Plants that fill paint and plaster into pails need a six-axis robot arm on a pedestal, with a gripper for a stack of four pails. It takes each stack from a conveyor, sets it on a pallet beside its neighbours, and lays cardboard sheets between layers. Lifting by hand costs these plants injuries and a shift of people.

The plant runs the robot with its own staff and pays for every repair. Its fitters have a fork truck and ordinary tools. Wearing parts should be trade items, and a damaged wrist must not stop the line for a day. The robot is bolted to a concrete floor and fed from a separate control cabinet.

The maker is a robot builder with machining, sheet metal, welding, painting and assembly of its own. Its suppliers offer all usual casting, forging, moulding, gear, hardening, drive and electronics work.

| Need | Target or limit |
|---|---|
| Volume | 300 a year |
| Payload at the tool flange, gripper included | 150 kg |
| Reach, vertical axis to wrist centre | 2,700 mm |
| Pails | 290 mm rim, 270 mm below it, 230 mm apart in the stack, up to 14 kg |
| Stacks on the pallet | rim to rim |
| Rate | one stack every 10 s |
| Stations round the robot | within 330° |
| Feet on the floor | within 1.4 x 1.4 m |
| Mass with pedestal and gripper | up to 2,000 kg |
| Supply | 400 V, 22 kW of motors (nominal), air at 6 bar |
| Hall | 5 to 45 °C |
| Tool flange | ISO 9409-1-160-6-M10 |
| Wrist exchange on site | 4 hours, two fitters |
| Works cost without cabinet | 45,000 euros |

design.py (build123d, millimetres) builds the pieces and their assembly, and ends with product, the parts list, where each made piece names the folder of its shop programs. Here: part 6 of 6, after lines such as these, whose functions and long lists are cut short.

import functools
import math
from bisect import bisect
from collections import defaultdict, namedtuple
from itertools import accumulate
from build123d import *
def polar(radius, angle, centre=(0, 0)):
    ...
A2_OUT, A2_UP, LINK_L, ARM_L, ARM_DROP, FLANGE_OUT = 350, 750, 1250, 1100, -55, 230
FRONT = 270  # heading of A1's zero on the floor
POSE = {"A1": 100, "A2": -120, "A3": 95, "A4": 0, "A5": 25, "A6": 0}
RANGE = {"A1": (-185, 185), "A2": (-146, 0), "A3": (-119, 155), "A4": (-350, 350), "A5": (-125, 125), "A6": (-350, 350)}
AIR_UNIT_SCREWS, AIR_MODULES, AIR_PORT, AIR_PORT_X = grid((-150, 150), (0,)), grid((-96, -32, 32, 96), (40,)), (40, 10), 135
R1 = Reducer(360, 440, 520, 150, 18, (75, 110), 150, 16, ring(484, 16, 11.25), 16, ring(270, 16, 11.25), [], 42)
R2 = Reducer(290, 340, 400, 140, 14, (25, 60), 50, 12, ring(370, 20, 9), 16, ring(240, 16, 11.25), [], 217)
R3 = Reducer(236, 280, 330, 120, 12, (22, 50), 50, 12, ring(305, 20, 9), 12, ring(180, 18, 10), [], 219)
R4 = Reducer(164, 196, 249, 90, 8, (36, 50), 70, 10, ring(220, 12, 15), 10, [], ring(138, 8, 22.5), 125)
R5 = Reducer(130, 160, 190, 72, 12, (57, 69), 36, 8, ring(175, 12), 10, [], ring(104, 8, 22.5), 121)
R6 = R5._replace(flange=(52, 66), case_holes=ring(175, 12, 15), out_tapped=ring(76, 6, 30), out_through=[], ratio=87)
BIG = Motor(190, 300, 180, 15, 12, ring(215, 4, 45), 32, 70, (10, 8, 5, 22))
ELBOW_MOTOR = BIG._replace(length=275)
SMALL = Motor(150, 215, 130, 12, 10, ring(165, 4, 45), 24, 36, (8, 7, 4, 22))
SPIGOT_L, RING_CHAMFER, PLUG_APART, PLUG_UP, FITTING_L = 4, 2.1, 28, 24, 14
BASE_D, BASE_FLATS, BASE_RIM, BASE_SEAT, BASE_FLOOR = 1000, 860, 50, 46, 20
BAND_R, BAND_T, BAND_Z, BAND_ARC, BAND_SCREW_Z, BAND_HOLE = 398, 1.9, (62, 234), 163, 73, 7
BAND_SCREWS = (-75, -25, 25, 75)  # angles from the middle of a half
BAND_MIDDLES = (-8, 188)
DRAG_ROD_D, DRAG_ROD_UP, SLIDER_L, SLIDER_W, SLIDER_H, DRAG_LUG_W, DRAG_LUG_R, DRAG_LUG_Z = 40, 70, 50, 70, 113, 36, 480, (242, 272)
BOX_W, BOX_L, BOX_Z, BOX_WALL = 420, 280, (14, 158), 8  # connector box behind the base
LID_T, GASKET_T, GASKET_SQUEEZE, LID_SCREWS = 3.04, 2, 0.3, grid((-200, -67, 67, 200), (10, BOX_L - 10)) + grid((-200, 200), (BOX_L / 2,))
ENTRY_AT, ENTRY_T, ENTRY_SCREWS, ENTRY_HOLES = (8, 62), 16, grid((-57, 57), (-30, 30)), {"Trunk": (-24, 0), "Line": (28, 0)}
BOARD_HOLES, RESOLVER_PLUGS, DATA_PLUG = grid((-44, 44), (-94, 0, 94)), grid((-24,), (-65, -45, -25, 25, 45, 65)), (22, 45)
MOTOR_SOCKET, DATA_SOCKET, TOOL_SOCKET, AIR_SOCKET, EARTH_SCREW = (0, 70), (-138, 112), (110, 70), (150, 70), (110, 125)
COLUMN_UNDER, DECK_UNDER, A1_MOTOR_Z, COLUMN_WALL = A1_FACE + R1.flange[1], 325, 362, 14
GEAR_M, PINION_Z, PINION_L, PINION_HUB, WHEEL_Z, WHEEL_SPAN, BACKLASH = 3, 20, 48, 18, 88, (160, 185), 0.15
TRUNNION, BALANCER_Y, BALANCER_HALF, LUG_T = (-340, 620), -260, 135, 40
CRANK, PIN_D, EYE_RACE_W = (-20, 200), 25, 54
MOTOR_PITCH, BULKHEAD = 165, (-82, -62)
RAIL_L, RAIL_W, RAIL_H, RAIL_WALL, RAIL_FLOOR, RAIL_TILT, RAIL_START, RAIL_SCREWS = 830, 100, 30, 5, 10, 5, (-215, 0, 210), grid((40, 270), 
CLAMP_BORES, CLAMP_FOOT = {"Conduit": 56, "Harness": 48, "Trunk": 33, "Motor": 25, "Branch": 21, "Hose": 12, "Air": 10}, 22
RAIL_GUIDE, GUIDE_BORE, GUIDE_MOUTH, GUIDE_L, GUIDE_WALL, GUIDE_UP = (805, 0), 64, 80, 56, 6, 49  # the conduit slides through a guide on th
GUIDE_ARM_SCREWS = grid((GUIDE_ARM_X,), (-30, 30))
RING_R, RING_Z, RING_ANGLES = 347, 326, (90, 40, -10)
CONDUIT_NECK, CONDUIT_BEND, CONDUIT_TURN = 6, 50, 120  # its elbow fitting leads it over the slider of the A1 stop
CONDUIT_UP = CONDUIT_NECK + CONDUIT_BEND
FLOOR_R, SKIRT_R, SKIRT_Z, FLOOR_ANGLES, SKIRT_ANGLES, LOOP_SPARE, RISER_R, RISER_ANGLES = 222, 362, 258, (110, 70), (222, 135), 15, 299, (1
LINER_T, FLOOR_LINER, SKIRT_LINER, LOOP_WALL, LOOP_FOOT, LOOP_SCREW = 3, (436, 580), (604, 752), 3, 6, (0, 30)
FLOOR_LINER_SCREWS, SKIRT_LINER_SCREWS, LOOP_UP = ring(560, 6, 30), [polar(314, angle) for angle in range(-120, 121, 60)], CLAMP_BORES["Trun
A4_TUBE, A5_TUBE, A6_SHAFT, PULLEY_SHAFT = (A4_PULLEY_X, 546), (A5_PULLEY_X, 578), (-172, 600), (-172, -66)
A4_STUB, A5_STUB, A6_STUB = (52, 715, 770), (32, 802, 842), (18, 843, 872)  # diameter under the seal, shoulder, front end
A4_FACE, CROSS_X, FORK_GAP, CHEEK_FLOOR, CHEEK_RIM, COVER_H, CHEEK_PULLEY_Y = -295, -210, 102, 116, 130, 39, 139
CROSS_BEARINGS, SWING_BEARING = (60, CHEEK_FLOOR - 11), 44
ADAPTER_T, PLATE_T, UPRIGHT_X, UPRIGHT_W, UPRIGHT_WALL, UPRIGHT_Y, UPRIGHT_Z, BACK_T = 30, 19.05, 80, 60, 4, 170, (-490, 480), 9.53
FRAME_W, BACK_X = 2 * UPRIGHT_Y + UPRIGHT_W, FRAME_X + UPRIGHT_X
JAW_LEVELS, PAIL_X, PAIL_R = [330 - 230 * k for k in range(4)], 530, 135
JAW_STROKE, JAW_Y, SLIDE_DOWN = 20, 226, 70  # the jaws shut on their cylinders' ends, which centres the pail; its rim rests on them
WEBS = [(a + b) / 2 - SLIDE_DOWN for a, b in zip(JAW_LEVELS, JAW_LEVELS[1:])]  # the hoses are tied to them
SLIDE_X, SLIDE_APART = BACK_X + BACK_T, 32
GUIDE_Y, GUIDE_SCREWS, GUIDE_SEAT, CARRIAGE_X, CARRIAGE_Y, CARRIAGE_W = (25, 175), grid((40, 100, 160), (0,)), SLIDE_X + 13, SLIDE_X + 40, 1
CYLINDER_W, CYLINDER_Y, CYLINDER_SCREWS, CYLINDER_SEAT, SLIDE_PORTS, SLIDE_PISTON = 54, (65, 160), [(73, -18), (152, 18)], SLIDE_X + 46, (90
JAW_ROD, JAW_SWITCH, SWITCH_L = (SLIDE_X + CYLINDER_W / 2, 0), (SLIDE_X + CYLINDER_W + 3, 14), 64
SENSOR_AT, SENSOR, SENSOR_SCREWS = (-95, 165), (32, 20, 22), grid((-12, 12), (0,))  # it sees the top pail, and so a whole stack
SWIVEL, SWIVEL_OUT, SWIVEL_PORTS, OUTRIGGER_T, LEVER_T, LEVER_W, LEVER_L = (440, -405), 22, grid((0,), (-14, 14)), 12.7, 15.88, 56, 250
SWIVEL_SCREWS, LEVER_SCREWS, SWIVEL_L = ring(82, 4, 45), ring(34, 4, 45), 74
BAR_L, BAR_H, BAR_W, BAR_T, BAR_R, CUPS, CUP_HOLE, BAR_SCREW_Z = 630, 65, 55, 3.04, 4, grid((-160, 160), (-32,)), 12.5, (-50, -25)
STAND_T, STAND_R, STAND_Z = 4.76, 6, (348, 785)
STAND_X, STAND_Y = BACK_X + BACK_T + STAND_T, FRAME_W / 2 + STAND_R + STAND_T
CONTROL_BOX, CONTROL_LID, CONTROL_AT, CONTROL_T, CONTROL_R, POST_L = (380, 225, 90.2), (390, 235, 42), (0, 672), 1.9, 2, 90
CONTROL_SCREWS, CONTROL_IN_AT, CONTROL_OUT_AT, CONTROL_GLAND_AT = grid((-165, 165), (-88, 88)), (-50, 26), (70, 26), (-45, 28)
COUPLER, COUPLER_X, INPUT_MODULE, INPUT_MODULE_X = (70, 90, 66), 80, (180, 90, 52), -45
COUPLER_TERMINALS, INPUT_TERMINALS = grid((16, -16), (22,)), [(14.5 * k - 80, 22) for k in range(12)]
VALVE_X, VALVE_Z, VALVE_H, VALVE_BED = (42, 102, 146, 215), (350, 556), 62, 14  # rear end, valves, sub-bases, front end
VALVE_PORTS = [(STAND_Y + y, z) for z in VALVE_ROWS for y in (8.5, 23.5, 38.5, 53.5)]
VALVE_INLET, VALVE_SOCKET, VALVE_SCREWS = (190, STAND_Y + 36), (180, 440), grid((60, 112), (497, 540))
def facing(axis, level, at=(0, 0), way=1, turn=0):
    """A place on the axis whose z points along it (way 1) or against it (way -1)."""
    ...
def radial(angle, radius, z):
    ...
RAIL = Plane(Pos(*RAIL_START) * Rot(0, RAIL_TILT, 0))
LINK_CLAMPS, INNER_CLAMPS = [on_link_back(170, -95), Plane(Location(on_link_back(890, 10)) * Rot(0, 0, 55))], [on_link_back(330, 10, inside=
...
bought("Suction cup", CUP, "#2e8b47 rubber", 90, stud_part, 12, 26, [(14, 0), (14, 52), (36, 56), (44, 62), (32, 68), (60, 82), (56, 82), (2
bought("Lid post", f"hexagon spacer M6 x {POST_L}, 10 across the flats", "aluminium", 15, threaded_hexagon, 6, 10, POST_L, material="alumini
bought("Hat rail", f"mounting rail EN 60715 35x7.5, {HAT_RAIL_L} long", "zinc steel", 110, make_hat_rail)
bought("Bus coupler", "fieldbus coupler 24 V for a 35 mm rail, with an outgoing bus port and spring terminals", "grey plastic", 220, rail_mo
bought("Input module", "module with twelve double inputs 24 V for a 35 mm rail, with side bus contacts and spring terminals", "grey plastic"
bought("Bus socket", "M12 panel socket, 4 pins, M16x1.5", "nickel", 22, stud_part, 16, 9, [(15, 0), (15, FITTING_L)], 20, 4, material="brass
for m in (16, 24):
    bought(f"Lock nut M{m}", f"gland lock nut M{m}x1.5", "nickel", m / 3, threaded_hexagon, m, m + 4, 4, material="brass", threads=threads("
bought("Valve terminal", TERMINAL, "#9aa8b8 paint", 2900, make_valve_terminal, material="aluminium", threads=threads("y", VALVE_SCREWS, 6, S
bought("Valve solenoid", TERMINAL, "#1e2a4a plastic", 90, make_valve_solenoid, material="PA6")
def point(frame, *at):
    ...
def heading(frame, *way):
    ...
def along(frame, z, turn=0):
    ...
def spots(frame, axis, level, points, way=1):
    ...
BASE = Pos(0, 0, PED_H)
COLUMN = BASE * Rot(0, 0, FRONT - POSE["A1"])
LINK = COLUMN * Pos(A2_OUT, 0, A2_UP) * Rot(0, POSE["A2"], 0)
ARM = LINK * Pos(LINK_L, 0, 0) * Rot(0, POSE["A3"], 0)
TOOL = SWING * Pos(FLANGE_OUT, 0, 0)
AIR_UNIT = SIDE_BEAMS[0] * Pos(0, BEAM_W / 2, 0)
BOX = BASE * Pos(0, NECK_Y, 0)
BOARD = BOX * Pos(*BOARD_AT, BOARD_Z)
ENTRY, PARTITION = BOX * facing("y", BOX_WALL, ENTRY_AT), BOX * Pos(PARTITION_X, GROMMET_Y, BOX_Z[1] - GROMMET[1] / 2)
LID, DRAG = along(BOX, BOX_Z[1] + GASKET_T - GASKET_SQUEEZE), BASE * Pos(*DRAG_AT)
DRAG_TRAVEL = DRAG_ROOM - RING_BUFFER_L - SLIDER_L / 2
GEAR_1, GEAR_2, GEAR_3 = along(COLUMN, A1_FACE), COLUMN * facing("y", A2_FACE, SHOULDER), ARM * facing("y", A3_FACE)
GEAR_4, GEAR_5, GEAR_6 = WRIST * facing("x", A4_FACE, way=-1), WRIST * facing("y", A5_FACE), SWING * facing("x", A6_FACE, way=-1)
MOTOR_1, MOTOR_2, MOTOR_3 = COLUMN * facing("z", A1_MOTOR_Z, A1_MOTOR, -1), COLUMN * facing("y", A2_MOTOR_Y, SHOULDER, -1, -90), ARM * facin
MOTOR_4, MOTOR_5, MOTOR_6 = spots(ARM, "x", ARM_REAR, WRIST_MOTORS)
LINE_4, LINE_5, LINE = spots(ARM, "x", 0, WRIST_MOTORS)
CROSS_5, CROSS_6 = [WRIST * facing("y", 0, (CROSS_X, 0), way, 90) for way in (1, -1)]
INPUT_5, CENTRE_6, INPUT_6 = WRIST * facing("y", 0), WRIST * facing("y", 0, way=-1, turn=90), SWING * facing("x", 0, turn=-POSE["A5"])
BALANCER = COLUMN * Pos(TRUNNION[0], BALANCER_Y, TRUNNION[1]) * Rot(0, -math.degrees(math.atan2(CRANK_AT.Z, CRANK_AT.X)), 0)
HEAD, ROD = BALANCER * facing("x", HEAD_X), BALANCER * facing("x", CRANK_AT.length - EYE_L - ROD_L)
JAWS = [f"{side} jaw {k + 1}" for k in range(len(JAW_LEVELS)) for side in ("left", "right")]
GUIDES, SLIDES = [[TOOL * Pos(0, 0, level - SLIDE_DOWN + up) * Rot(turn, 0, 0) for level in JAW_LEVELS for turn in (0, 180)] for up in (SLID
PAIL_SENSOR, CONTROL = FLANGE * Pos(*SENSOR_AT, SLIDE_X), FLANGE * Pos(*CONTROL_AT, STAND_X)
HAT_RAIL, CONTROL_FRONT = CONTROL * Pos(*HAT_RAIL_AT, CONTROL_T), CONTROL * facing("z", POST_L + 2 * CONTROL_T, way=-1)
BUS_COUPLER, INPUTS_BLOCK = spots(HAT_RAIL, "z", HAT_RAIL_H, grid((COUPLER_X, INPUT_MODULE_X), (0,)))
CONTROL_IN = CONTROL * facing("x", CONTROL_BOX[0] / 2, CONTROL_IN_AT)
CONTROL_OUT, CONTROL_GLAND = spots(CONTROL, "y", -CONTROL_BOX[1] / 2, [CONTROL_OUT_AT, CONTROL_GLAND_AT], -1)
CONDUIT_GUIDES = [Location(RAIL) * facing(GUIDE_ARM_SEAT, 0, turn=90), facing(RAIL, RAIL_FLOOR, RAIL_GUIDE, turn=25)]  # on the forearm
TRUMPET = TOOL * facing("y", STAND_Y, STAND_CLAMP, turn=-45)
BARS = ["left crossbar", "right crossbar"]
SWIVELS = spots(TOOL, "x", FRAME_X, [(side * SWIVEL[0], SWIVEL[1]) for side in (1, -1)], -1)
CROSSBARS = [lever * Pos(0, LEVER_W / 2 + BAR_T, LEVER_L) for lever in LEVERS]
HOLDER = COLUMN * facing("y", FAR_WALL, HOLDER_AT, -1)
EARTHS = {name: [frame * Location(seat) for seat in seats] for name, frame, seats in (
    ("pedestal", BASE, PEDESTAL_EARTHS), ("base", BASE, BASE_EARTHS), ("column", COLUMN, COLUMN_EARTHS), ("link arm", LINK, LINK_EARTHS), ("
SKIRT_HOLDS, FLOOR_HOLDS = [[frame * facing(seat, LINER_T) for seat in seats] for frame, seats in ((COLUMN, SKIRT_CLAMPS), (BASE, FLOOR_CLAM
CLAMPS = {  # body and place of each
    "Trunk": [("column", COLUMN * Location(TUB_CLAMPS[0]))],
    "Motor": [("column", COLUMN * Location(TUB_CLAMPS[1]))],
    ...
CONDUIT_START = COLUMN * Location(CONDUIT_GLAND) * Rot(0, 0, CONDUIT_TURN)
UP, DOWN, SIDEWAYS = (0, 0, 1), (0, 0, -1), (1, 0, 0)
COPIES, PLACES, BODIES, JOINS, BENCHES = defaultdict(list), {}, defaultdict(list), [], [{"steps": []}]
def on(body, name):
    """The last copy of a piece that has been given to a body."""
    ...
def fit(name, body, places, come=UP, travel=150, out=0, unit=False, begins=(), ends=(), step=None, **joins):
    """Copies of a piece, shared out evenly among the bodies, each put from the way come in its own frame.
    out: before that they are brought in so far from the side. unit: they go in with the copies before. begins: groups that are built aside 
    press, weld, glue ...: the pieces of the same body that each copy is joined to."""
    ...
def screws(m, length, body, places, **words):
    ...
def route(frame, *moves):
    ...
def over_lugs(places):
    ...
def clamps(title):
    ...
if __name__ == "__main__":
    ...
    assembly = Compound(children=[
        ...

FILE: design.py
        *fit("Trunk clamp", *clamps("Trunk"), step=route(COLUMN, (0, 12, 0), (-30, 0, 0), (0, 0, 400), (-500, 0, 0))),  # Trunk clamp
        *fit("Motor clamp", *clamps("Motor"), step=route(COLUMN, (0, 12, 0), (-30, 0, 0), (0, 0, 330), (-500, 0, 0))),  # Motor clamp
        *screws(8, 12, "pedestal", over_lugs(EARTHS["base"][2:]), step=route(BASE, (0, 0, 120), (-400, 0, 0))),  # Screw M8x12
        *screws(8, 12, "column", over_lugs(EARTHS["column"]), step=route(COLUMN, (0, 0, 420), (-500, 0, 0))),  # Screw M8x12
        *screws(8, 12, "link arm", over_lugs(EARTHS["link arm"]), travel=250),  # Screw M8x12
        *screws(8, 12, "forearm", over_lugs(EARTHS["forearm"]), travel=30),  # Screw M8x12
        *fit("Harness clamp", *clamps("Harness"), step=[route(LINK, (0, -26, 0), (172, 0, 0), (0, -300, 0)), route(LINK * Location(INNER_CLAMPS[0]), (0, 0, 12), (-330, 0, 0), (0, 0, -300)), route(ARM, (0, 0, 150))]),  # Harness clamp
        *fit("Hose rail", "forearm", ARM * Location(RAIL)),  # Hose rail
        *screws(10, 25, "forearm", spots(ARM, RAIL, RAIL_FLOOR, RAIL_SCREWS)),  # Screw M10x25
        *fit("Guide arm", "forearm", ARM * Location(RAIL), (0, -1, 0)),  # Guide arm
        *screws(8, 22, "forearm", spots(ARM, RAIL, RAIL_FLOOR, GUIDE_ARM_SCREWS)),  # Screw M8x22
        *fit("Conduit guide", "forearm", [ARM * guide for guide in CONDUIT_GUIDES]),  # Conduit guide
        *fit("Branch clamp", *clamps("Branch")),  # Branch clamp
        *fit("Air clamp", *clamps("Air"), travel=60),  # Air clamp
        *fit("Conduit clamp", *clamps("Conduit"), travel=300),  # Conduit clamp
        *fit("Trumpet clamp", "flange", TRUMPET),  # Trumpet clamp
        *fit("Thin nut M8", "flange", along(TRUMPET, -STAND_T - 4), DOWN, 30),  # Thin nut M8
        *fit("Hose clamp", *clamps("Hose"), travel=60),  # Hose clamp
        *fit("Band half", "pedestal", [along(BASE, 0, middle) for middle in BAND_MIDDLES], step=[route(BASE, (0, 0, 4), (*polar(500, middle), 0)) for middle in BAND_MIDDLES]),  # Band half
        *screws(6, 12, "pedestal", [BASE * Location(radial(middle + angle, BAND_R + BAND_T, BAND_SCREW_Z)) for middle in BAND_MIDDLES for angle in BAND_SCREWS]),  # Screw M6x12
        *fit("Lid gasket", "pedestal", along(BOX, BOX_Z[1]), travel=20),  # Lid gasket
        *fit("Box lid", "pedestal", LID, travel=20),  # Box lid
        *screws(6, 14, "pedestal", spots(LID, "z", LID_T, LID_SCREWS)),  # Screw M6x14
        *fit("Control lid", "flange", CONTROL_FRONT, begins=["control lid"]),  # Control lid
        *fit("Control gasket", "flange", along(CONTROL_FRONT, CONTROL_T), glue="Control lid", ends=[(heading(CONTROL), 100)]),  # Control gasket
        *screws(6, 12, "flange", spots(CONTROL_FRONT, "z", 0, CONTROL_SCREWS, -1)),  # Screw M6x12
        *fit("Contact washer", "pedestal", EARTHS["base"][0], travel=60),  # Contact washer
        *screws(8, 12, "pedestal", over_lugs(EARTHS["pedestal"] + EARTHS["base"][:2]), travel=60),  # Screw M8x12
    ])
    JOINS += [[f"{beam}-{k}", f"Leg-{leg}", "weld"] for beam, k, legs in (("Front beam", 1, (1, 2)), ("Front beam", 2, (3, 4)), ("Side beam", 1, (2, 3)), ("Side beam", 2, (4, 1))) for leg in legs]
    JOINS += [["Top plate-1", copy, "weld"] for name in ("Leg", "Front beam", "Side beam") for copy in COPIES[name]]
    JOINS += [["Eye race-1", "Crank pin-1", "press"]] + [[buffer, "Stop rod-1", "press"] for buffer in COPIES["Ring buffer"]]


    # ---------------------------------------------------------------- wiring
    # The cabinet is left out. From it, through the connector box, come
    #   600 V drive outputs, one for each motor (A1, A2 12 A, A3 11 A, A4 to A6 7 A), and 24 V at 1 A for each brake: Motor socket, motor cables;
    #     the stop circuit in the cabinet cuts both, and the brakes close without current;
    #   24 V at 0.3 A and an RS-422 link for the resolver board, which makes 12 V and 3.3 V, excites the resolvers and reads them and the motors' thermistors: Panel socket-1;
    #   24 V at 2 A and a fieldbus for the gripper's control box, whose coupler feeds the valve terminal and whose input module reads the switches of jaws, swivels and vacuum and the pail sensor: Panel socket-2;
    #   air at 6 bar for the valve terminal, which works the jaw cylinders, the swivel drives and the cups' ejector: Air unit, Air inlet.
    # Earth goes from the motor socket's frame to the box, and in each motor cable to its motor. A second conductor from the cabinet ends under the base's outside earth screw;
    # from the base, wires of 10 mm2 bond pedestal, column, link arm and forearm past the bearings. The box sits on the base's bare machined face.
    STOPS = {}  # where a run leaves each end or hold: middle, heading, and how far from the middle
    PLUG_L = {"M23": 64, "M12": 40, "M8": 30, "ring": 10}

    def end(name, copy, by, place, **words):
        STOPS[name] = place.position, Vector(heading(place)), PLUG_L.get(by.split()[0], 0)
        return {name: {"on": copy, "by": by, "at": point(place), "out": heading(place), "row": heading(place, 1, 0, 0), **words}}

    def board_end(name, ref, at):
        STOPS[name] = (BOARD * Pos(*at, 0)).position, Vector(UP), 12
        return {name: {"board": "Resolver board-1", "ref": ref, "keyed": "numbered sleeves", "fitted_in_place": True}}

    def hold(name, frame, at, way, **words):
        STOPS[name] = Vector(point(frame, *at)), Vector(heading(frame, *way)).normalized(), 0
        return {name: {"at": point(frame, *at), "along": heading(frame, *way), **words}}

    def clamped(title):
        bore = CLAMP_BORES[title]
        return merged(hold(f"{title.lower()} {k + 1}", place, (0, 0, clamp_height(bore)), SIDEWAYS, by=f"{title} clamp-{k + 1}") for k, (_, place) in enumerate(CLAMPS[title]))

    def merged(parts):
        return {name: words for part in parts for name, words in part.items()}

    def run(a, b, frame=BASE, *through, length=None, plug=False, **words):
        """From a to b, which is an end if plug is set; without a length, it is cut to the smooth curve through the points."""
        (p, u, s), (q, v, t), points = STOPS[a], STOPS[b], [point(frame, *at) for at in through]
        v = -v if plug else v
        curve = Edge.make_spline([p + u * s, *map(Vector, points), q - v * t], [u, v])
        return {"via": [a, length or math.ceil(1.02 * curve.length + 2), *points, b], **words}

    def rolling(k):
        """A loop in the drum: along the plinth, up and outward in a half circle, and back in the tray."""
        way, low, high = 1 - 2 * k, BASE_FLOOR + LINER_T + LOOP_UP, SKIRT_Z - LINER_T - LOOP_UP
        top = way * (FRONT - POSE["A1"] + SKIRT_ANGLES[k] - 360 - FLOOR_ANGLES[k])
        bend = (RANGE["A1"][1] - way * POSE["A1"]) * SKIRT_R / (SKIRT_R + FLOOR_R) + LOOP_SPARE
        lower, upper = [[(r, start + (bend - start) * i / n, z) for n in [math.ceil((bend - start) / 18)] for i in range(1, n + 1)] for r, start, z in ((FLOOR_R, 0, low), (SKIRT_R, top, high))]
        span = math.hypot(SKIRT_R - FLOOR_R, high - low)
        half_circle = [(r := FLOOR_R + (SKIRT_R - FLOOR_R) * rise, bend + math.degrees(span * ahead / r), low + (high - low) * rise) for rise, ahead in (polar(0.5, a, (0.5, 0)) for a in range(150, 0, -30))]
        points = [(*polar(radius, FLOOR_ANGLES[k] + way * angle), z) for radius, angle, z in lower + half_circle + upper[::-1]]
        length = math.radians(FLOOR_R * bend + SKIRT_R * (bend - top)) + math.pi * span / 2
        return run(f"floor {k + 1}", f"skirt {k + 1}", BASE, *points, length=round(length), cover="spiral")

    def earth(name, k):
        place = EARTHS[name][k]
        screw = min(COPIES["Screw M8x12"], key=lambda copy: (PLACES[copy].position - place.position).length)
        return end(f"{name} earth {k + 1}", screw, "ring M8", place * facing("x", 0, turn=90))

    def bond(a, b):
        return ["PE", f"{a}.1", f"{b}.1", "10 mm2 green-yellow flex"]

    def cable(kind, d, a, b, cores):
        return {"kind": kind, "d": d, "from": a, "to": b, "cores": [[net, str(k + 1), str(k + 1), colour, amps] for k, (net, colour, amps) in enumerate(cores)]}

    def hose(d, a, b):
        return {"kind": f"PU hose {d}x{d - 2}", "d": d, "from": a, "to": b}

    SERVOS = {"A1": ("Main motor-1", MOTOR_1, BIG, 12), "A2": ("Main motor-2", MOTOR_2, BIG, 12), "A3": ("Elbow motor-1", MOTOR_3, ELBOW_MOTOR, 11),
              "A4": ("Wrist motor-1", MOTOR_4, SMALL, 7), "A5": ("Wrist motor-2", MOTOR_5, SMALL, 7), "A6": ("Wrist motor-3", MOTOR_6, SMALL, 7)}
    ARM_HOLDS = merged([clamped("Trunk"), clamped("Motor"), clamped("Harness"), clamped("Branch"), hold("holder", HOLDER, (0, 0, 18), UP, by="Conduit holder-1"),
                        hold("entry", ENTRY, (*ENTRY_HOLES["Trunk"], ENTRY_T / 2), DOWN, by="Cable entry-1"), hold("partition", PARTITION, (0, 0, 0), SIDEWAYS, by="Screen grommet-1"),
                        *[hold(f"skirt {k + 1}", place, (0, 0, LOOP_UP), (1 - 2 * k, 0, 0), by=f"Loop clamp-{k + 1}") for k, place in enumerate(SKIRT_HOLDS)],
                        *[hold(f"floor {k + 1}", place, (0, 0, LOOP_UP), (2 * k - 1, 0, 0), by=f"Loop clamp-{k + 3}") for k, place in enumerate(FLOOR_HOLDS)],
                        hold("tub", COLUMN, (-215, -10, 432), (1, 0.1, 0.3)), hold("riser", COLUMN, (-292, 56, 360), (0, -0.25, 1)), hold("inner", LINK, (520, -300, 13), (1, 0.2, 0)),
                        hold("elbow", ARM, (-10, 160, 200), (-1, -0.15, 0)), hold("lowest", ARM, (-172, 134, -110), DOWN)])
    ARM_ENDS, ARM_RUNS, ARM_CABLES = merged([earth("base", 2), earth("column", 0), earth("column", 1), earth("link arm", 0), earth("link arm", 1), earth("forearm", 0)]), [], []
    BONDS = [bond(a, b) for a, b in zip(list(ARM_ENDS)[::2], list(ARM_ENDS)[1::2])]
    for k, (axis, (copy, frame, motor, amps)) in enumerate(SERVOS.items()):
        mm2, d = (1.5, 10) if motor is SMALL else (2.5, 12)
        ARM_ENDS |= end(f"{axis} module", "Motor socket-1", "screw", BOX * facing("y", BOX_L - 14, (18 * k - 45, MOTOR_SOCKET[1]), -1, 90), pitch=5) | board_end(f"{axis} input", f"J{k + 1}", RESOLVER_PLUGS[k])
        for name, pins, socket in zip(("power", "resolver"), (6, 12), socket_places(motor)):
            ARM_ENDS |= end(f"{axis} {name}", copy, f"M23 {pins}", frame * socket, keyed="numbered sleeves", fitted_in_place=True)
        ARM_RUNS += [run(f"{axis} module", "entry"), run(f"{axis} input", "partition")]
        ARM_CABLES += [
            cable(f"4x{mm2}+2x0.5 screened robot cable 600 V", d, f"{axis} module", f"{axis} power",
                  [(f"{axis}_U", "brown", amps), (f"{axis}_V", "black", amps), ("PE", "green-yellow", 0), (f"{axis}_BRAKE", "red 0.5 mm2", 1), ("BRAKE_0V", "blue 0.5 mm2", 1), (f"{axis}_W", "grey", amps)]),
            cable("8x0.25 screened robot cable, twisted pairs", 6.8, f"{axis} input", f"{axis} resolver",
                  zip((f"REF{k + 1}_P", f"REF{k + 1}_N", f"SIN{k + 1}", "MID", f"COS{k + 1}", "MID", f"TEMP{k + 1}", "GND"), ("white", "brown", "green", "yellow", "grey", "pink", "blue", "red"), [0.04] * 8))]
    ARM_TUBE, TOOL_TUBE = {"cover": "conduit 36"}, {"cover": "conduit 42"}
    ARM_RUNS += [
        run("partition", "entry", BOX, (-25, 122, 118), (-14, 75, 76), cover="ties"),
        run("entry", "floor 1", BASE, (-18, 400, 60), (-24, 280, 54), cover="braid"),
        run("base earth 3", "floor 1", BASE, (-52, 272, 34)),
        run("entry", "floor 2", BASE, (6, 400, 60), (20, 280, 54), cover="braid"),
        rolling(0), rolling(1),  # loops of A1: A3 to A6 and earth; A1, A2 and the tool line
        run("skirt 1", "tub", COLUMN, (-318, -105, 240), (-298, -35, 320), cover="braid"),
        run("tub", "trunk 1", COLUMN, (-40, 20, 430), cover="braid"),
        run("tub", "column earth 1", plug=True),
        run("column earth 2", "trunk 1"),
        run("trunk 1", "holder", COLUMN, (236, 14, 420), cover="braid"),
        run("skirt 2", "riser", COLUMN, (-308, 125, 245), cover="braid"),
        run("riser", "motor 1", COLUMN, (-245, 36, 465), (-100, 32, 485), cover="braid"),
        run("holder", "harness 2", COLUMN, (275, -250, 440), (350, -320, 585), (330, -325, 780), **ARM_TUBE),  # loop of A2
        run("harness 2", "inner", cover="braid"),
        run("harness 2", "link arm earth 1", LINK, (400, -290, 45), (370, -228, 65), (230, -215, 70), plug=True),
        run("link arm earth 2", "inner", LINK, (230, -220, -60), (390, -275, -28)),
        run("inner", "harness 1", **ARM_TUBE),
        run("harness 1", "harness 3", LINK, (1055, -330, 20), (1090, -410, -50), (1170, -390, -210), (1290, -200, -305), length=1230, **ARM_TUBE),  # loop of A3
        run("harness 3", "elbow", ARM, (245, 140, 140), (120, 178, 175), **ARM_TUBE),
        run("elbow", "branch 1", ARM, (-125, 140, 175), cover="braid"),
        run("branch 1", "lowest", cover="braid"),
        run("elbow", "forearm earth 1", plug=True),
    ]
    for name, side in (("power", 1), ("resolver", -1)):
        ARM_RUNS += [run("motor 1", f"A1 {name}", COLUMN, (230, 40, 480), (290, 105, 478 + 14 * side), (230, 168, 478 + 24 * side), plug=True), run("motor 1", f"A2 {name}", COLUMN, (290, 95 + 14 * side, 480), plug=True),
                     *[run(breakout, f"{axis} {name}", plug=True) for breakout, axis in (("elbow", "A3"), ("elbow", "A4"), ("branch 1", "A6"), ("lowest", "A5"))]]

    VALVE_AIR, VALVE_BUS = TOOL * facing("z", VALVE_Z[1] + FITTING_L, VALVE_INLET), TOOL * facing("y", STAND_Y - FITTING_L, VALVE_SOCKET, -1)
    COUPLER_IN, COUPLER_OUT = spots(BUS_COUPLER, "y", -COUPLER[1] / 2, COUPLER_TERMINALS, -1)
    BUS = [("TOOL_24V", "brown", 2), ("BUS_A", "white", 0.1), ("TOOL_0V", "blue", 2), ("BUS_B", "black", 0.1)]
    TRUNK, PORT_X = ["gather"] + [f"web {k + 1}" for k in range(len(WEBS))], SLIDE_X + CYLINDER_W + FITTING_L
    AIR_HOLDS = merged([hold("gather", TOOL, (290, 30, 360), (-0.5, -0.6, -1)), hold("valves", TOOL, (325, 130, 415), (0, -1, -0.4)), clamped("Hose"),
                        hold("box gland", CONTROL_GLAND, (0, 0, 6), UP, by="Line gland-1"),
                        *[hold(name, TOOL, (BACK_X + BACK_T + off, 0, z + 18), DOWN, tie="Back plate-1") for name, z, off in zip(TRUNK[1:], WEBS, (20.5, 18.5, 16.5))]])
    USERS, AIR_RUNS = {}, [run("gather", "web 1", TOOL, (215, 0, 290), cover="ties"), run("web 1", "web 2", cover="ties"), run("web 2", "web 3", cover="ties")]
    SENSORS = end("pail sensor", "Pail sensor-1", "lead", PAIL_SENSOR * facing("x", SENSOR[0] / 2, (0, 14)), pitch=1)
    AIR_RUNS += [run("gather", "pail sensor", TOOL, (230, -20, 270), (175, -35, 185), plug=True)]
    for k, (jaw, slide) in enumerate(zip(JAWS, SLIDES)):
        side, z = 1 - 2 * (k % 2), JAW_LEVELS[k // 2] - SLIDE_DOWN - SLIDE_APART
        for name, y in zip((f"{jaw} open", f"{jaw} shut"), SLIDE_PORTS):
            USERS |= end(name, f"Jaw cylinder-{k + 1}", "fitting", slide * facing("x", PORT_X, (y, 0)))
            AIR_RUNS += [run(TRUNK[k // 2], name, TOOL, *[(200, side * y / 6, z + 92)] * (k > 1), (PORT_X + 48, side * (y - 35), z + 36), plug=True)]
        SENSORS |= end(f"{jaw} switch", f"Jaw cylinder-{k + 1}", "lead", slide * facing("y", CYLINDER_Y[0], JAW_SWITCH, -1), pitch=1)
        AIR_RUNS += [run(TRUNK[k // 2], f"{jaw} switch", TOOL, (195, side * 28, z + 55), plug=True)]
    for k, (bar, side) in enumerate(zip(BARS, (1, -1))):
        AIR_HOLDS |= hold(bar, TOOL, (150, side * 240, -325), (0, side, 0))
        AIR_RUNS += [run("web 3", bar, TOOL, (160, side * 55, -346), (158, side * 150, -328), cover="ties"),
                     run(bar, f"hose {k + 1}", TOOL, (110, side * 290, -305), (30, side * 235, -310), (8, side * 220, -375)),
                     run(f"hose {k + 1}", f"hose {k + 3}", TOOL, (-40, side * 370, -425), (-60, side * 435, -400))]  # loop of the swivel
        SENSORS |= end(f"{bar} switch", f"Swivel drive-{k + 1}", "lead", SWIVELS[k] * facing("x", -22 * side, (0, -SWIVEL_L - FITTING_L / 2), -side), pitch=1)
        AIR_RUNS += [run(bar, f"{bar} switch", plug=True)]
        for name, port, cup, place in zip(("up", "down"), spots(SWIVELS[k], "z", -SWIVEL_L - FITTING_L, SWIVEL_PORTS, -1), (1, 2), spots(CROSSBARS[k], "z", -26, CUPS, -1)):
            USERS |= end(f"{bar} {name}", f"Swivel drive-{k + 1}", "fitting", port) | end(f"{bar} cup {cup}", f"Suction cup-{2 * k + cup}", "fitting", place)
            AIR_RUNS += [run(bar, f"{bar} {name}", TOOL, (200, side * 400, -370), plug=True), run(f"hose {k + 3}", f"{bar} cup {cup}", plug=True)]
    OUTLETS = merged(end(f"port {k + 1}", "Valve terminal-1", "fitting", place) for k, place in enumerate(spots(TOOL, "x", VALVE_X[-1] + FITTING_L, VALVE_PORTS)))
    AIR_RUNS += [run(name, "valves", TOOL, (300, y - 14, z + (440 - z) / 4)) for name, (y, z) in zip(OUTLETS, VALVE_PORTS)] + [run("valves", "gather", cover="ties")]
    INPUTS = merged(end(f"input {k + 1}", "Input module-1", "spring", place, pitch=3.5) for k, place in enumerate(spots(INPUTS_BLOCK, "y", -INPUT_MODULE[1] / 2, INPUT_TERMINALS[:len(SENSORS)], -1)))
    AIR_RUNS += [run(name, "box gland") for name in INPUTS] + [run("box gland", "gather", TOOL, (205, -25, 470), (290, 35, 430), cover="braid")]
    SENSOR_CABLES = [cable("4x0.14 cable", 3.9, a, b, [("SENSOR_24V", "brown", 0.05), (f"IN{k + 1}_B", "white", 0.01), ("SENSOR_0V", "blue", 0.05), (f"IN{k + 1}_A", "black", 0.01)]) for k, (a, b) in enumerate(zip(INPUTS, SENSORS))]

    LAST_CLAMP, INSIDE = COPIES["Hose clamp"][-1], BOX_L - 12
    TOOL_ENDS = merged([end("tool socket", "Panel socket-2", "solder", BOX * facing("y", INSIDE, TOOL_SOCKET, -1), pitch=3), end("air inlet", "Air inlet-1", "fitting", BOX * facing("y", INSIDE, AIR_SOCKET, -1)),
                        end("control in", "Bus socket-1", "M12 4", along(CONTROL_IN, FITTING_L), fitted_in_place=True), end("valve air", "Valve terminal-1", "fitting", VALVE_AIR)])
    TOOL_HOLDS = merged([clamped("Conduit"), hold("conduit 6", TRUMPET, (0, 0, clamp_height(CLAMP_BORES["Conduit"])), SIDEWAYS, by="Trumpet clamp-1"),
                         hold("gland", CONDUIT_START, (0, 0, -7), UP, by="Conduit gland-1"), hold("gland socket", CONDUIT_START, (CONDUIT_BEND + 20, 0, CONDUIT_UP), SIDEWAYS, by="Conduit gland-1"),
                         hold("line entry", ENTRY, (*ENTRY_HOLES["Line"], ENTRY_T / 2), DOWN, by="Cable entry-1")])
    TOOL_CABLES = [cable("4x0.75 screened robot cable 600 V, twisted pairs", 8.5, "tool socket", "control in", BUS), hose(10, "air inlet", "valve air")]
    # From the link arm to the gripper the conduit is one free length, which slides through two guides at the hose rail. What A4 and A6 wind round the wrist
    # is drawn out of the loop beside the elbow
    ELBOW_LOOP = [(-210, -440, -260), (-375, -615, -185), (-340, -850, -110), (-120, -955, -55), (115, -870, -25), (280, -675, 5), (380, -445, 55)]
    WRIST_BIGHT = [(720, 130, 110), (790, 265, -20), (915, 385, -115), (1105, 435, -95), (1250, 390, 30), (1360, 305, 180)]
    TOOL_RUNS = [
        run("tool socket", "line entry"), run("air inlet", "line entry"),
        run("line entry", "floor 2", BASE, (40, 400, 58), (46, 285, 50), cover="braid"),
        run("riser", "gland", COLUMN, (-288, 55, 460), (-278, 135, 525), (-305, 230, 495), cover="braid"),
        run("gland", "gland socket", CONDUIT_START, (15, 0, 41), length=112, cover="braid"),
        run("gland socket", "conduit 1", length=336, **TOOL_TUBE),
        *[run(f"conduit {k}", f"conduit {k + 1}", COLUMN, (*polar(RING_R + 50, sum(RING_ANGLES[k - 1:k + 1]) / 2), RING_Z), **TOOL_TUBE) for k in (1, 2)],
        run("conduit 3", "conduit 4", COLUMN, (390, -260, 370), (450, -430, 600), (420, -445, 810), **TOOL_TUBE),  # loop of A2
        run("conduit 4", "conduit 5", LINK, (420, -427, -100), (680, -411, -105), (820, -402, -60), length=755, **TOOL_TUBE),
        run("conduit 5", "conduit 6", ARM, *ELBOW_LOOP, *[point(guide, x, 0, GUIDE_UP) for guide in CONDUIT_GUIDES for x in (-GUIDE_L / 2, GUIDE_L / 2)], *WRIST_BIGHT, length=3770, **TOOL_TUBE),
        run("conduit 6", "valve air", TOOL, (72, 264, 565), (105, 270, 660), (165, 256, 670), plug=True),
        run("conduit 6", "control in", TOOL, (80, 280, 555), (140, 305, 605), plug=True),
    ]
    HARNESSES = [
        {"name": "Arm", "after": LAST_CLAMP, "ends": ARM_ENDS | TOOL_ENDS, "holds": ARM_HOLDS | TOOL_HOLDS, "runs": ARM_RUNS + TOOL_RUNS, "cables": ARM_CABLES + TOOL_CABLES, "wires": BONDS},
        {"name": "Pedestal bond", "ends": earth("base", 1) | earth("pedestal", 0),
         "runs": [run("base earth 2", "pedestal earth 1", plug=True)], "wires": [bond("base earth 2", "pedestal earth 1")]},
        {"name": "Data", "after": LAST_CLAMP,
         "ends": end("data socket", "Panel socket-1", "solder", BOX * facing("y", INSIDE, DATA_SOCKET, -1), pitch=2.5) | board_end("link", "J7", DATA_PLUG),
         "runs": [run("data socket", "link", plug=True)],
         "cables": [cable("6x0.25 screened cable, twisted pairs", 6, "data socket", "link",
                          zip(("+24V", "GND", "TX_P", "TX_N", "RX_P", "RX_N"), ("white", "brown", "green", "yellow", "grey", "pink"), [0.3, 0.3] + [0.03] * 4))]},
        {"name": "Earth", "after": LAST_CLAMP,
         "ends": end("socket frame", "Motor socket-1", "screw", BOX * facing("y", BOX_L - 14, (53, MOTOR_SOCKET[1] + 13), -1))
                 | end("earth screw", "Screw M6x8-1", "ring M6", BOX * facing("x", EARTH_SCREW[0], (BOX_L - BOX_WALL, EARTH_SCREW[1]), -1, 180)),
         "runs": [run("socket frame", "earth screw", BOX, (56, BOX_L - 44, 108), plug=True)],
         "wires": [["PE", "socket frame.1", "earth screw.1", "4 mm2 green-yellow flex"]]},
        {"name": "Air supply", "after": LAST_CLAMP,
         "ends": end("air unit", "Air unit-1", "fitting", AIR_UNIT * facing("x", AIR_PORT_X, AIR_PORT)) | end("air feed", "Air inlet-1", "fitting", BOX * facing("y", BOX_L + 22, AIR_SOCKET)),
         "holds": clamped("Air"),
         "runs": [run("air unit", "air 1"), run("air 1", "air 2", BASE, (-535, 575, -16)), run("air 2", "air 3"), run("air 3", "air feed", BOX, (290, 180, 0), (290, 350, 50), (215, 420, 70), plug=True)],
         "cables": [hose(10, "air unit", "air feed")]},
        {"name": "Valve bus", "after": LAST_CLAMP,
         "ends": end("control out", "Bus socket-2", "M12 4", along(CONTROL_OUT, FITTING_L)) | end("valve bus", "Valve terminal-1", "M12 4", VALVE_BUS),
         "runs": [run("control out", "valve bus", plug=True)],
         "cables": [cable("4x0.34 screened cable, twisted pairs", 5.5, "control out", "valve bus", BUS)]},
        *[{"name": name, "after": LAST_CLAMP,
           "ends": end(f"{name} socket", copy, "solder", socket * facing("z", -9, way=-1), pitch=2.5) | end(f"{name} terminal", "Bus coupler-1", "spring", terminal, pitch=3.5),
           "runs": [run(f"{name} socket", f"{name} terminal", plug=True)],
           "cables": [cable("4x0.34 screened cable, twisted pairs", 5.5, f"{name} socket", f"{name} terminal", BUS)]}
          for name, copy, socket, terminal in zip(("Bus in", "Bus out"), COPIES["Bus socket"], (CONTROL_IN, CONTROL_OUT), (COUPLER_IN, COUPLER_OUT))],
        {"name": "Gripper air", "after": LAST_CLAMP, "ends": OUTLETS | USERS | INPUTS | SENSORS, "holds": AIR_HOLDS, "runs": AIR_RUNS,
         "cables": [hose(6, a, b) for a, b in zip(OUTLETS, sorted(USERS, key=lambda name: "cup" in name))] + SENSOR_CABLES},
    ]

    def hinge(name, parent, child, frame, way=UP, **more):
        return {"name": name, "type": "hinge", "on": parent, "moves": child, "at": point(frame), "axis": heading(frame, *way), **more}

    def main_axis(name, parent, child, frame, way):
        return hinge(name, parent, child, frame, way, range=[limit - POSE[name] for limit in RANGE[name]])

    def spindle(body, parent, frame):
        return hinge(body, parent, body, frame)

    def geared(follower, driver, wheel, driving_wheel=None, **more):
        return {"follows": follower, "drive": driver, "between": [on(follower, wheel), on(driver, driving_wheel or wheel)], **more}

    def reduced(follower, axis, output, ratio):
        return {"follows": follower, "drive": axis, "ratio": ratio, "between": [on(follower, f"{axis} reducer input"), on(output, f"{axis} reducer carrier")], "unit": True}

    def servo(axis, motor, rotor, rated, peak, speed, **more):
        return {"joint": axis, "by": [motor, on(f"{axis} rotor", rotor)], "rated": rated, "peak": peak, "speed": speed, "brake": True, **more}

    def upright(a1, a2, a3, **more):
        """A move of the main axes in which A5 keeps the stack of pails upright."""
        return {"A1": a1, "A2": a2, "A3": a3, "A5": -a2 - a3, **more}

    product = {
        "name": "Pail palletizing robot",
        "yearly": 300,

        "pieces": {name: PIECES[name] for name in COPIES},
        "bodies": dict(BODIES),
        "joins": JOINS,
        "joints": [
            # The ranges are the bare arm's, kept by the controller. Behind those of A1, A2, A3 and A5 stand buffers for the drive's peak torque and a run-in at teaching speed.
            main_axis("A1", "pedestal", "column", along(GEAR_1, R1.length / 2), DOWN),
            main_axis("A2", "column", "link arm", along(GEAR_2, R2.length / 2), UP),
            main_axis("A3", "link arm", "forearm", along(GEAR_3, R3.length / 2), UP),
            main_axis("A4", "forearm", "fork", along(GEAR_4, R4.length / 2), UP),
            main_axis("A5", "fork", "swing", INPUT_5, UP),
            main_axis("A6", "swing", "flange", along(GEAR_6, R5.length / 2), UP),
            spindle("A1 gear", "column", along(COLUMN, DECK_UNDER)),
            spindle("A1 rotor", "column", MOTOR_1),
            spindle("A2 rotor", "column", MOTOR_2),
            spindle("A3 rotor", "forearm", MOTOR_3),
            spindle("A4 stub", "forearm", along(LINE, A4_STUB[1])),
            spindle("A4 tube", "forearm", along(LINE, BULKHEAD[0])),
            spindle("A4 rotor", "forearm", MOTOR_4),
            spindle("A5 input", "fork", along(INPUT_5, CHEEK_FLOOR)),
            spindle("A5 cross shaft", "fork", along(CROSS_5, CROSS_BEARINGS[0])),
            spindle("A5 stub", "fork", along(LINE, ARM_L + A4_FACE)),
            spindle("A5 tube", "fork", along(LINE, A4_TUBE[1])),  # it runs in the A4 tube, on the fork's axis
            spindle("A5 rotor", "forearm", MOTOR_5),
            spindle("A6 input", "swing", along(INPUT_6, SWING_BEARING)),
            spindle("A6 centre shaft", "swing", along(CENTRE_6, SWING_BEARING)),
            spindle("A6 cross shaft", "fork", along(CROSS_6, CROSS_BEARINGS[0])),
            spindle("A6 stub", "fork", along(LINE, A5_STUB[2])),  # it runs in the A5 stub, on the fork's axis
            spindle("A6 rotor", "fork", along(LINE, A5_TUBE[1])),  # it runs in its motor and in the A5 tube, on the fork's axis
            hinge("balancer", "column", "balancer", BALANCER, (0, 1, 0)),
            {"name": "balancer rod", "type": "slide", "on": "balancer", "moves": "balancer rod", "at": point(HEAD), "axis": heading(HEAD)},
            {"name": "A1 stop", "type": "slide", "on": "pedestal", "moves": "A1 stop", "at": point(DRAG, 0, 0, DRAG_ROD_UP), "axis": list(SIDEWAYS), "range": [-DRAG_TRAVEL, DRAG_TRAVEL]},
            *[{"name": jaw, "type": "slide", "on": "flange", "moves": jaw, "at": point(guide, CARRIAGE_X, CARRIAGE_Y, 0), "axis": heading(guide, 0, -1, 0), "range": [0, JAW_STROKE]} for jaw, guide in zip(JAWS, GUIDES)],
            *[hinge(bar, "flange", bar, swivel, way, range=[0, 180]) for bar, swivel, way in zip(BARS, SWIVELS, (UP, DOWN))],
        ],
        "stops": [{"joint": jaw, "at": at, "between": [f"Jaw rod-{k + 1}", f"Jaw cylinder-{k + 1}"]} for k, jaw in enumerate(JAWS) for at in (0, JAW_STROKE)]
                 + [{"joint": "A1 stop", "at": side * DRAG_TRAVEL, "between": ["Stop slider-1", buffer]} for side, buffer in zip((1, -1), COPIES["Ring buffer"])],
        "followers": [{"joint": "A1 stop", "between": ["Stop slider-1", "Column-1"], "pushed": True}],
        "loops": [{"between": ["balancer rod", "link arm"], "at": point(LINK, CRANK[0], BALANCER_Y, CRANK[1]), "axis": heading(LINK, 0, 1, 0)}],
        # Each ratio holds with the other axes at rest; the turns that A4 adds to the A5 motor, and A5 to the A6 motor, are left out
        "couples": [
            reduced("A1 gear", "A1", "pedestal", R1.ratio),
            geared("A1 rotor", "A1 gear", "Pinion", "A1 reducer input", ratio=WHEEL_Z / PINION_Z),
            reduced("A2 rotor", "A2", "link arm", -R2.ratio),
            reduced("A3 rotor", "A3", "link arm", R3.ratio),
            reduced("A4 stub", "A4", "fork", R4.ratio),
            geared("A4 tube", "A4 stub", "A4 splined sleeve", "A4 stub tube", ratio=1),
            geared("A4 rotor", "A4 tube", "Rear pulley 15", "Rear pulley 50", belt="Rear belt-1"),
            reduced("A5 input", "A5", "swing", -R5.ratio),
            geared("A5 cross shaft", "A5 input", "Cheek pulley", "Plain cheek pulley", belt="Cheek belt-1"),
            geared("A5 stub", "A5 cross shaft", "Tube bevel gear", "Large bevel gear", ratio=1),
            geared("A5 tube", "A5 stub", "A5 splined sleeve", "A5 stub tube", ratio=1),
            geared("A5 rotor", "A5 tube", "Rear pulley 15", "Rear pulley 30", belt="Rear belt-2"),
            reduced("A6 input", "A6", "flange", R6.ratio),
            geared("A6 centre shaft", "A6 input", "Small bevel gear", ratio=-1),
            geared("A6 cross shaft", "A6 centre shaft", "Cheek pulley", "Plain cheek pulley", belt="Cheek belt-2"),
            geared("A6 stub", "A6 cross shaft", "Small bevel gear", ratio=1),
            geared("A6 rotor", "A6 stub", "A6 splined sleeve", "A6 stub shaft", ratio=1),
        ],
        # motor torque x ratio x 0.8, or the reducer's own rating where that is less
        "drives": [
            servo("A1", "Main motor-1", "Main rotor", 3990, 11800, 110),
            servo("A2", "Main motor-2", "Main rotor", 4680, 13800, 110),  # the counterbalance, at 150 bar with the link upright, adds up to 7000 at rest; its gas spring isn't listed
            servo("A3", "Elbow motor-1", "Elbow rotor", 3700, 9250, 100),
            servo("A4", "Wrist motor-1", "Wrist rotor", 1100, 2750, 170),
            servo("A5", "Wrist motor-2", "Wrist rotor", 900, 2250, 170, **{"with": "A4"}),
            servo("A6", "Wrist motor-3", "Wrist rotor", 835, 1500, 238, **{"with": "A4"}),  # its peak is what the flange screws hold; it turns with A5 too
            *[{"joint": jaw, "by": [f"Jaw cylinder-{k + 1}", f"Jaw rod-{k + 1}"], "rated": 630, "peak": 750, "speed": 200} for k, jaw in enumerate(JAWS)],
            *[{"joint": bar, "by": [f"Swivel drive-{k + 1}", f"Swivel flange-{k + 1}"], "rated": 10, "peak": 10, "speed": 180} for k, bar in enumerate(BARS)],
        ],
        "tools": [{"on": "Back plate-1", "at": point(TOOL, PAIL_X, 0, 0), "payload_kg": 64}],  # with the gripper, the arm's 150 kg
        "harnesses": HARNESSES,
        "order": BENCHES[0]["steps"],
        "show": [
            {"move": upright(0, 14, -10), "seconds": 0.7},
            {"move": dict.fromkeys(JAWS, JAW_STROKE), "seconds": 0.3},
            {"move": upright(-130, 35, 15), "seconds": 1.6},
            {"move": upright(-130, 62, 36), "seconds": 0.9},
            {"move": dict.fromkeys(JAWS, 0), "seconds": 0.3},
            {"move": upright(-80, 35, 15, A4=40, A6=-35, **dict.fromkeys(BARS, 180)), "seconds": 1.2},
            {"move": upright(0, 0, 0, A4=0, A6=0, **dict.fromkeys(BARS, 0)), "seconds": 1.2},
        ],
        "stands": False,
        "mounted": COPIES["Foot plate"] + COPIES["Floor anchor"],
        "spec": {"grams": 1750000, "volts": 400, "watts": 22000, "loads": [{"in": "Balancer barrel-1", "bar": 310}]},
    }
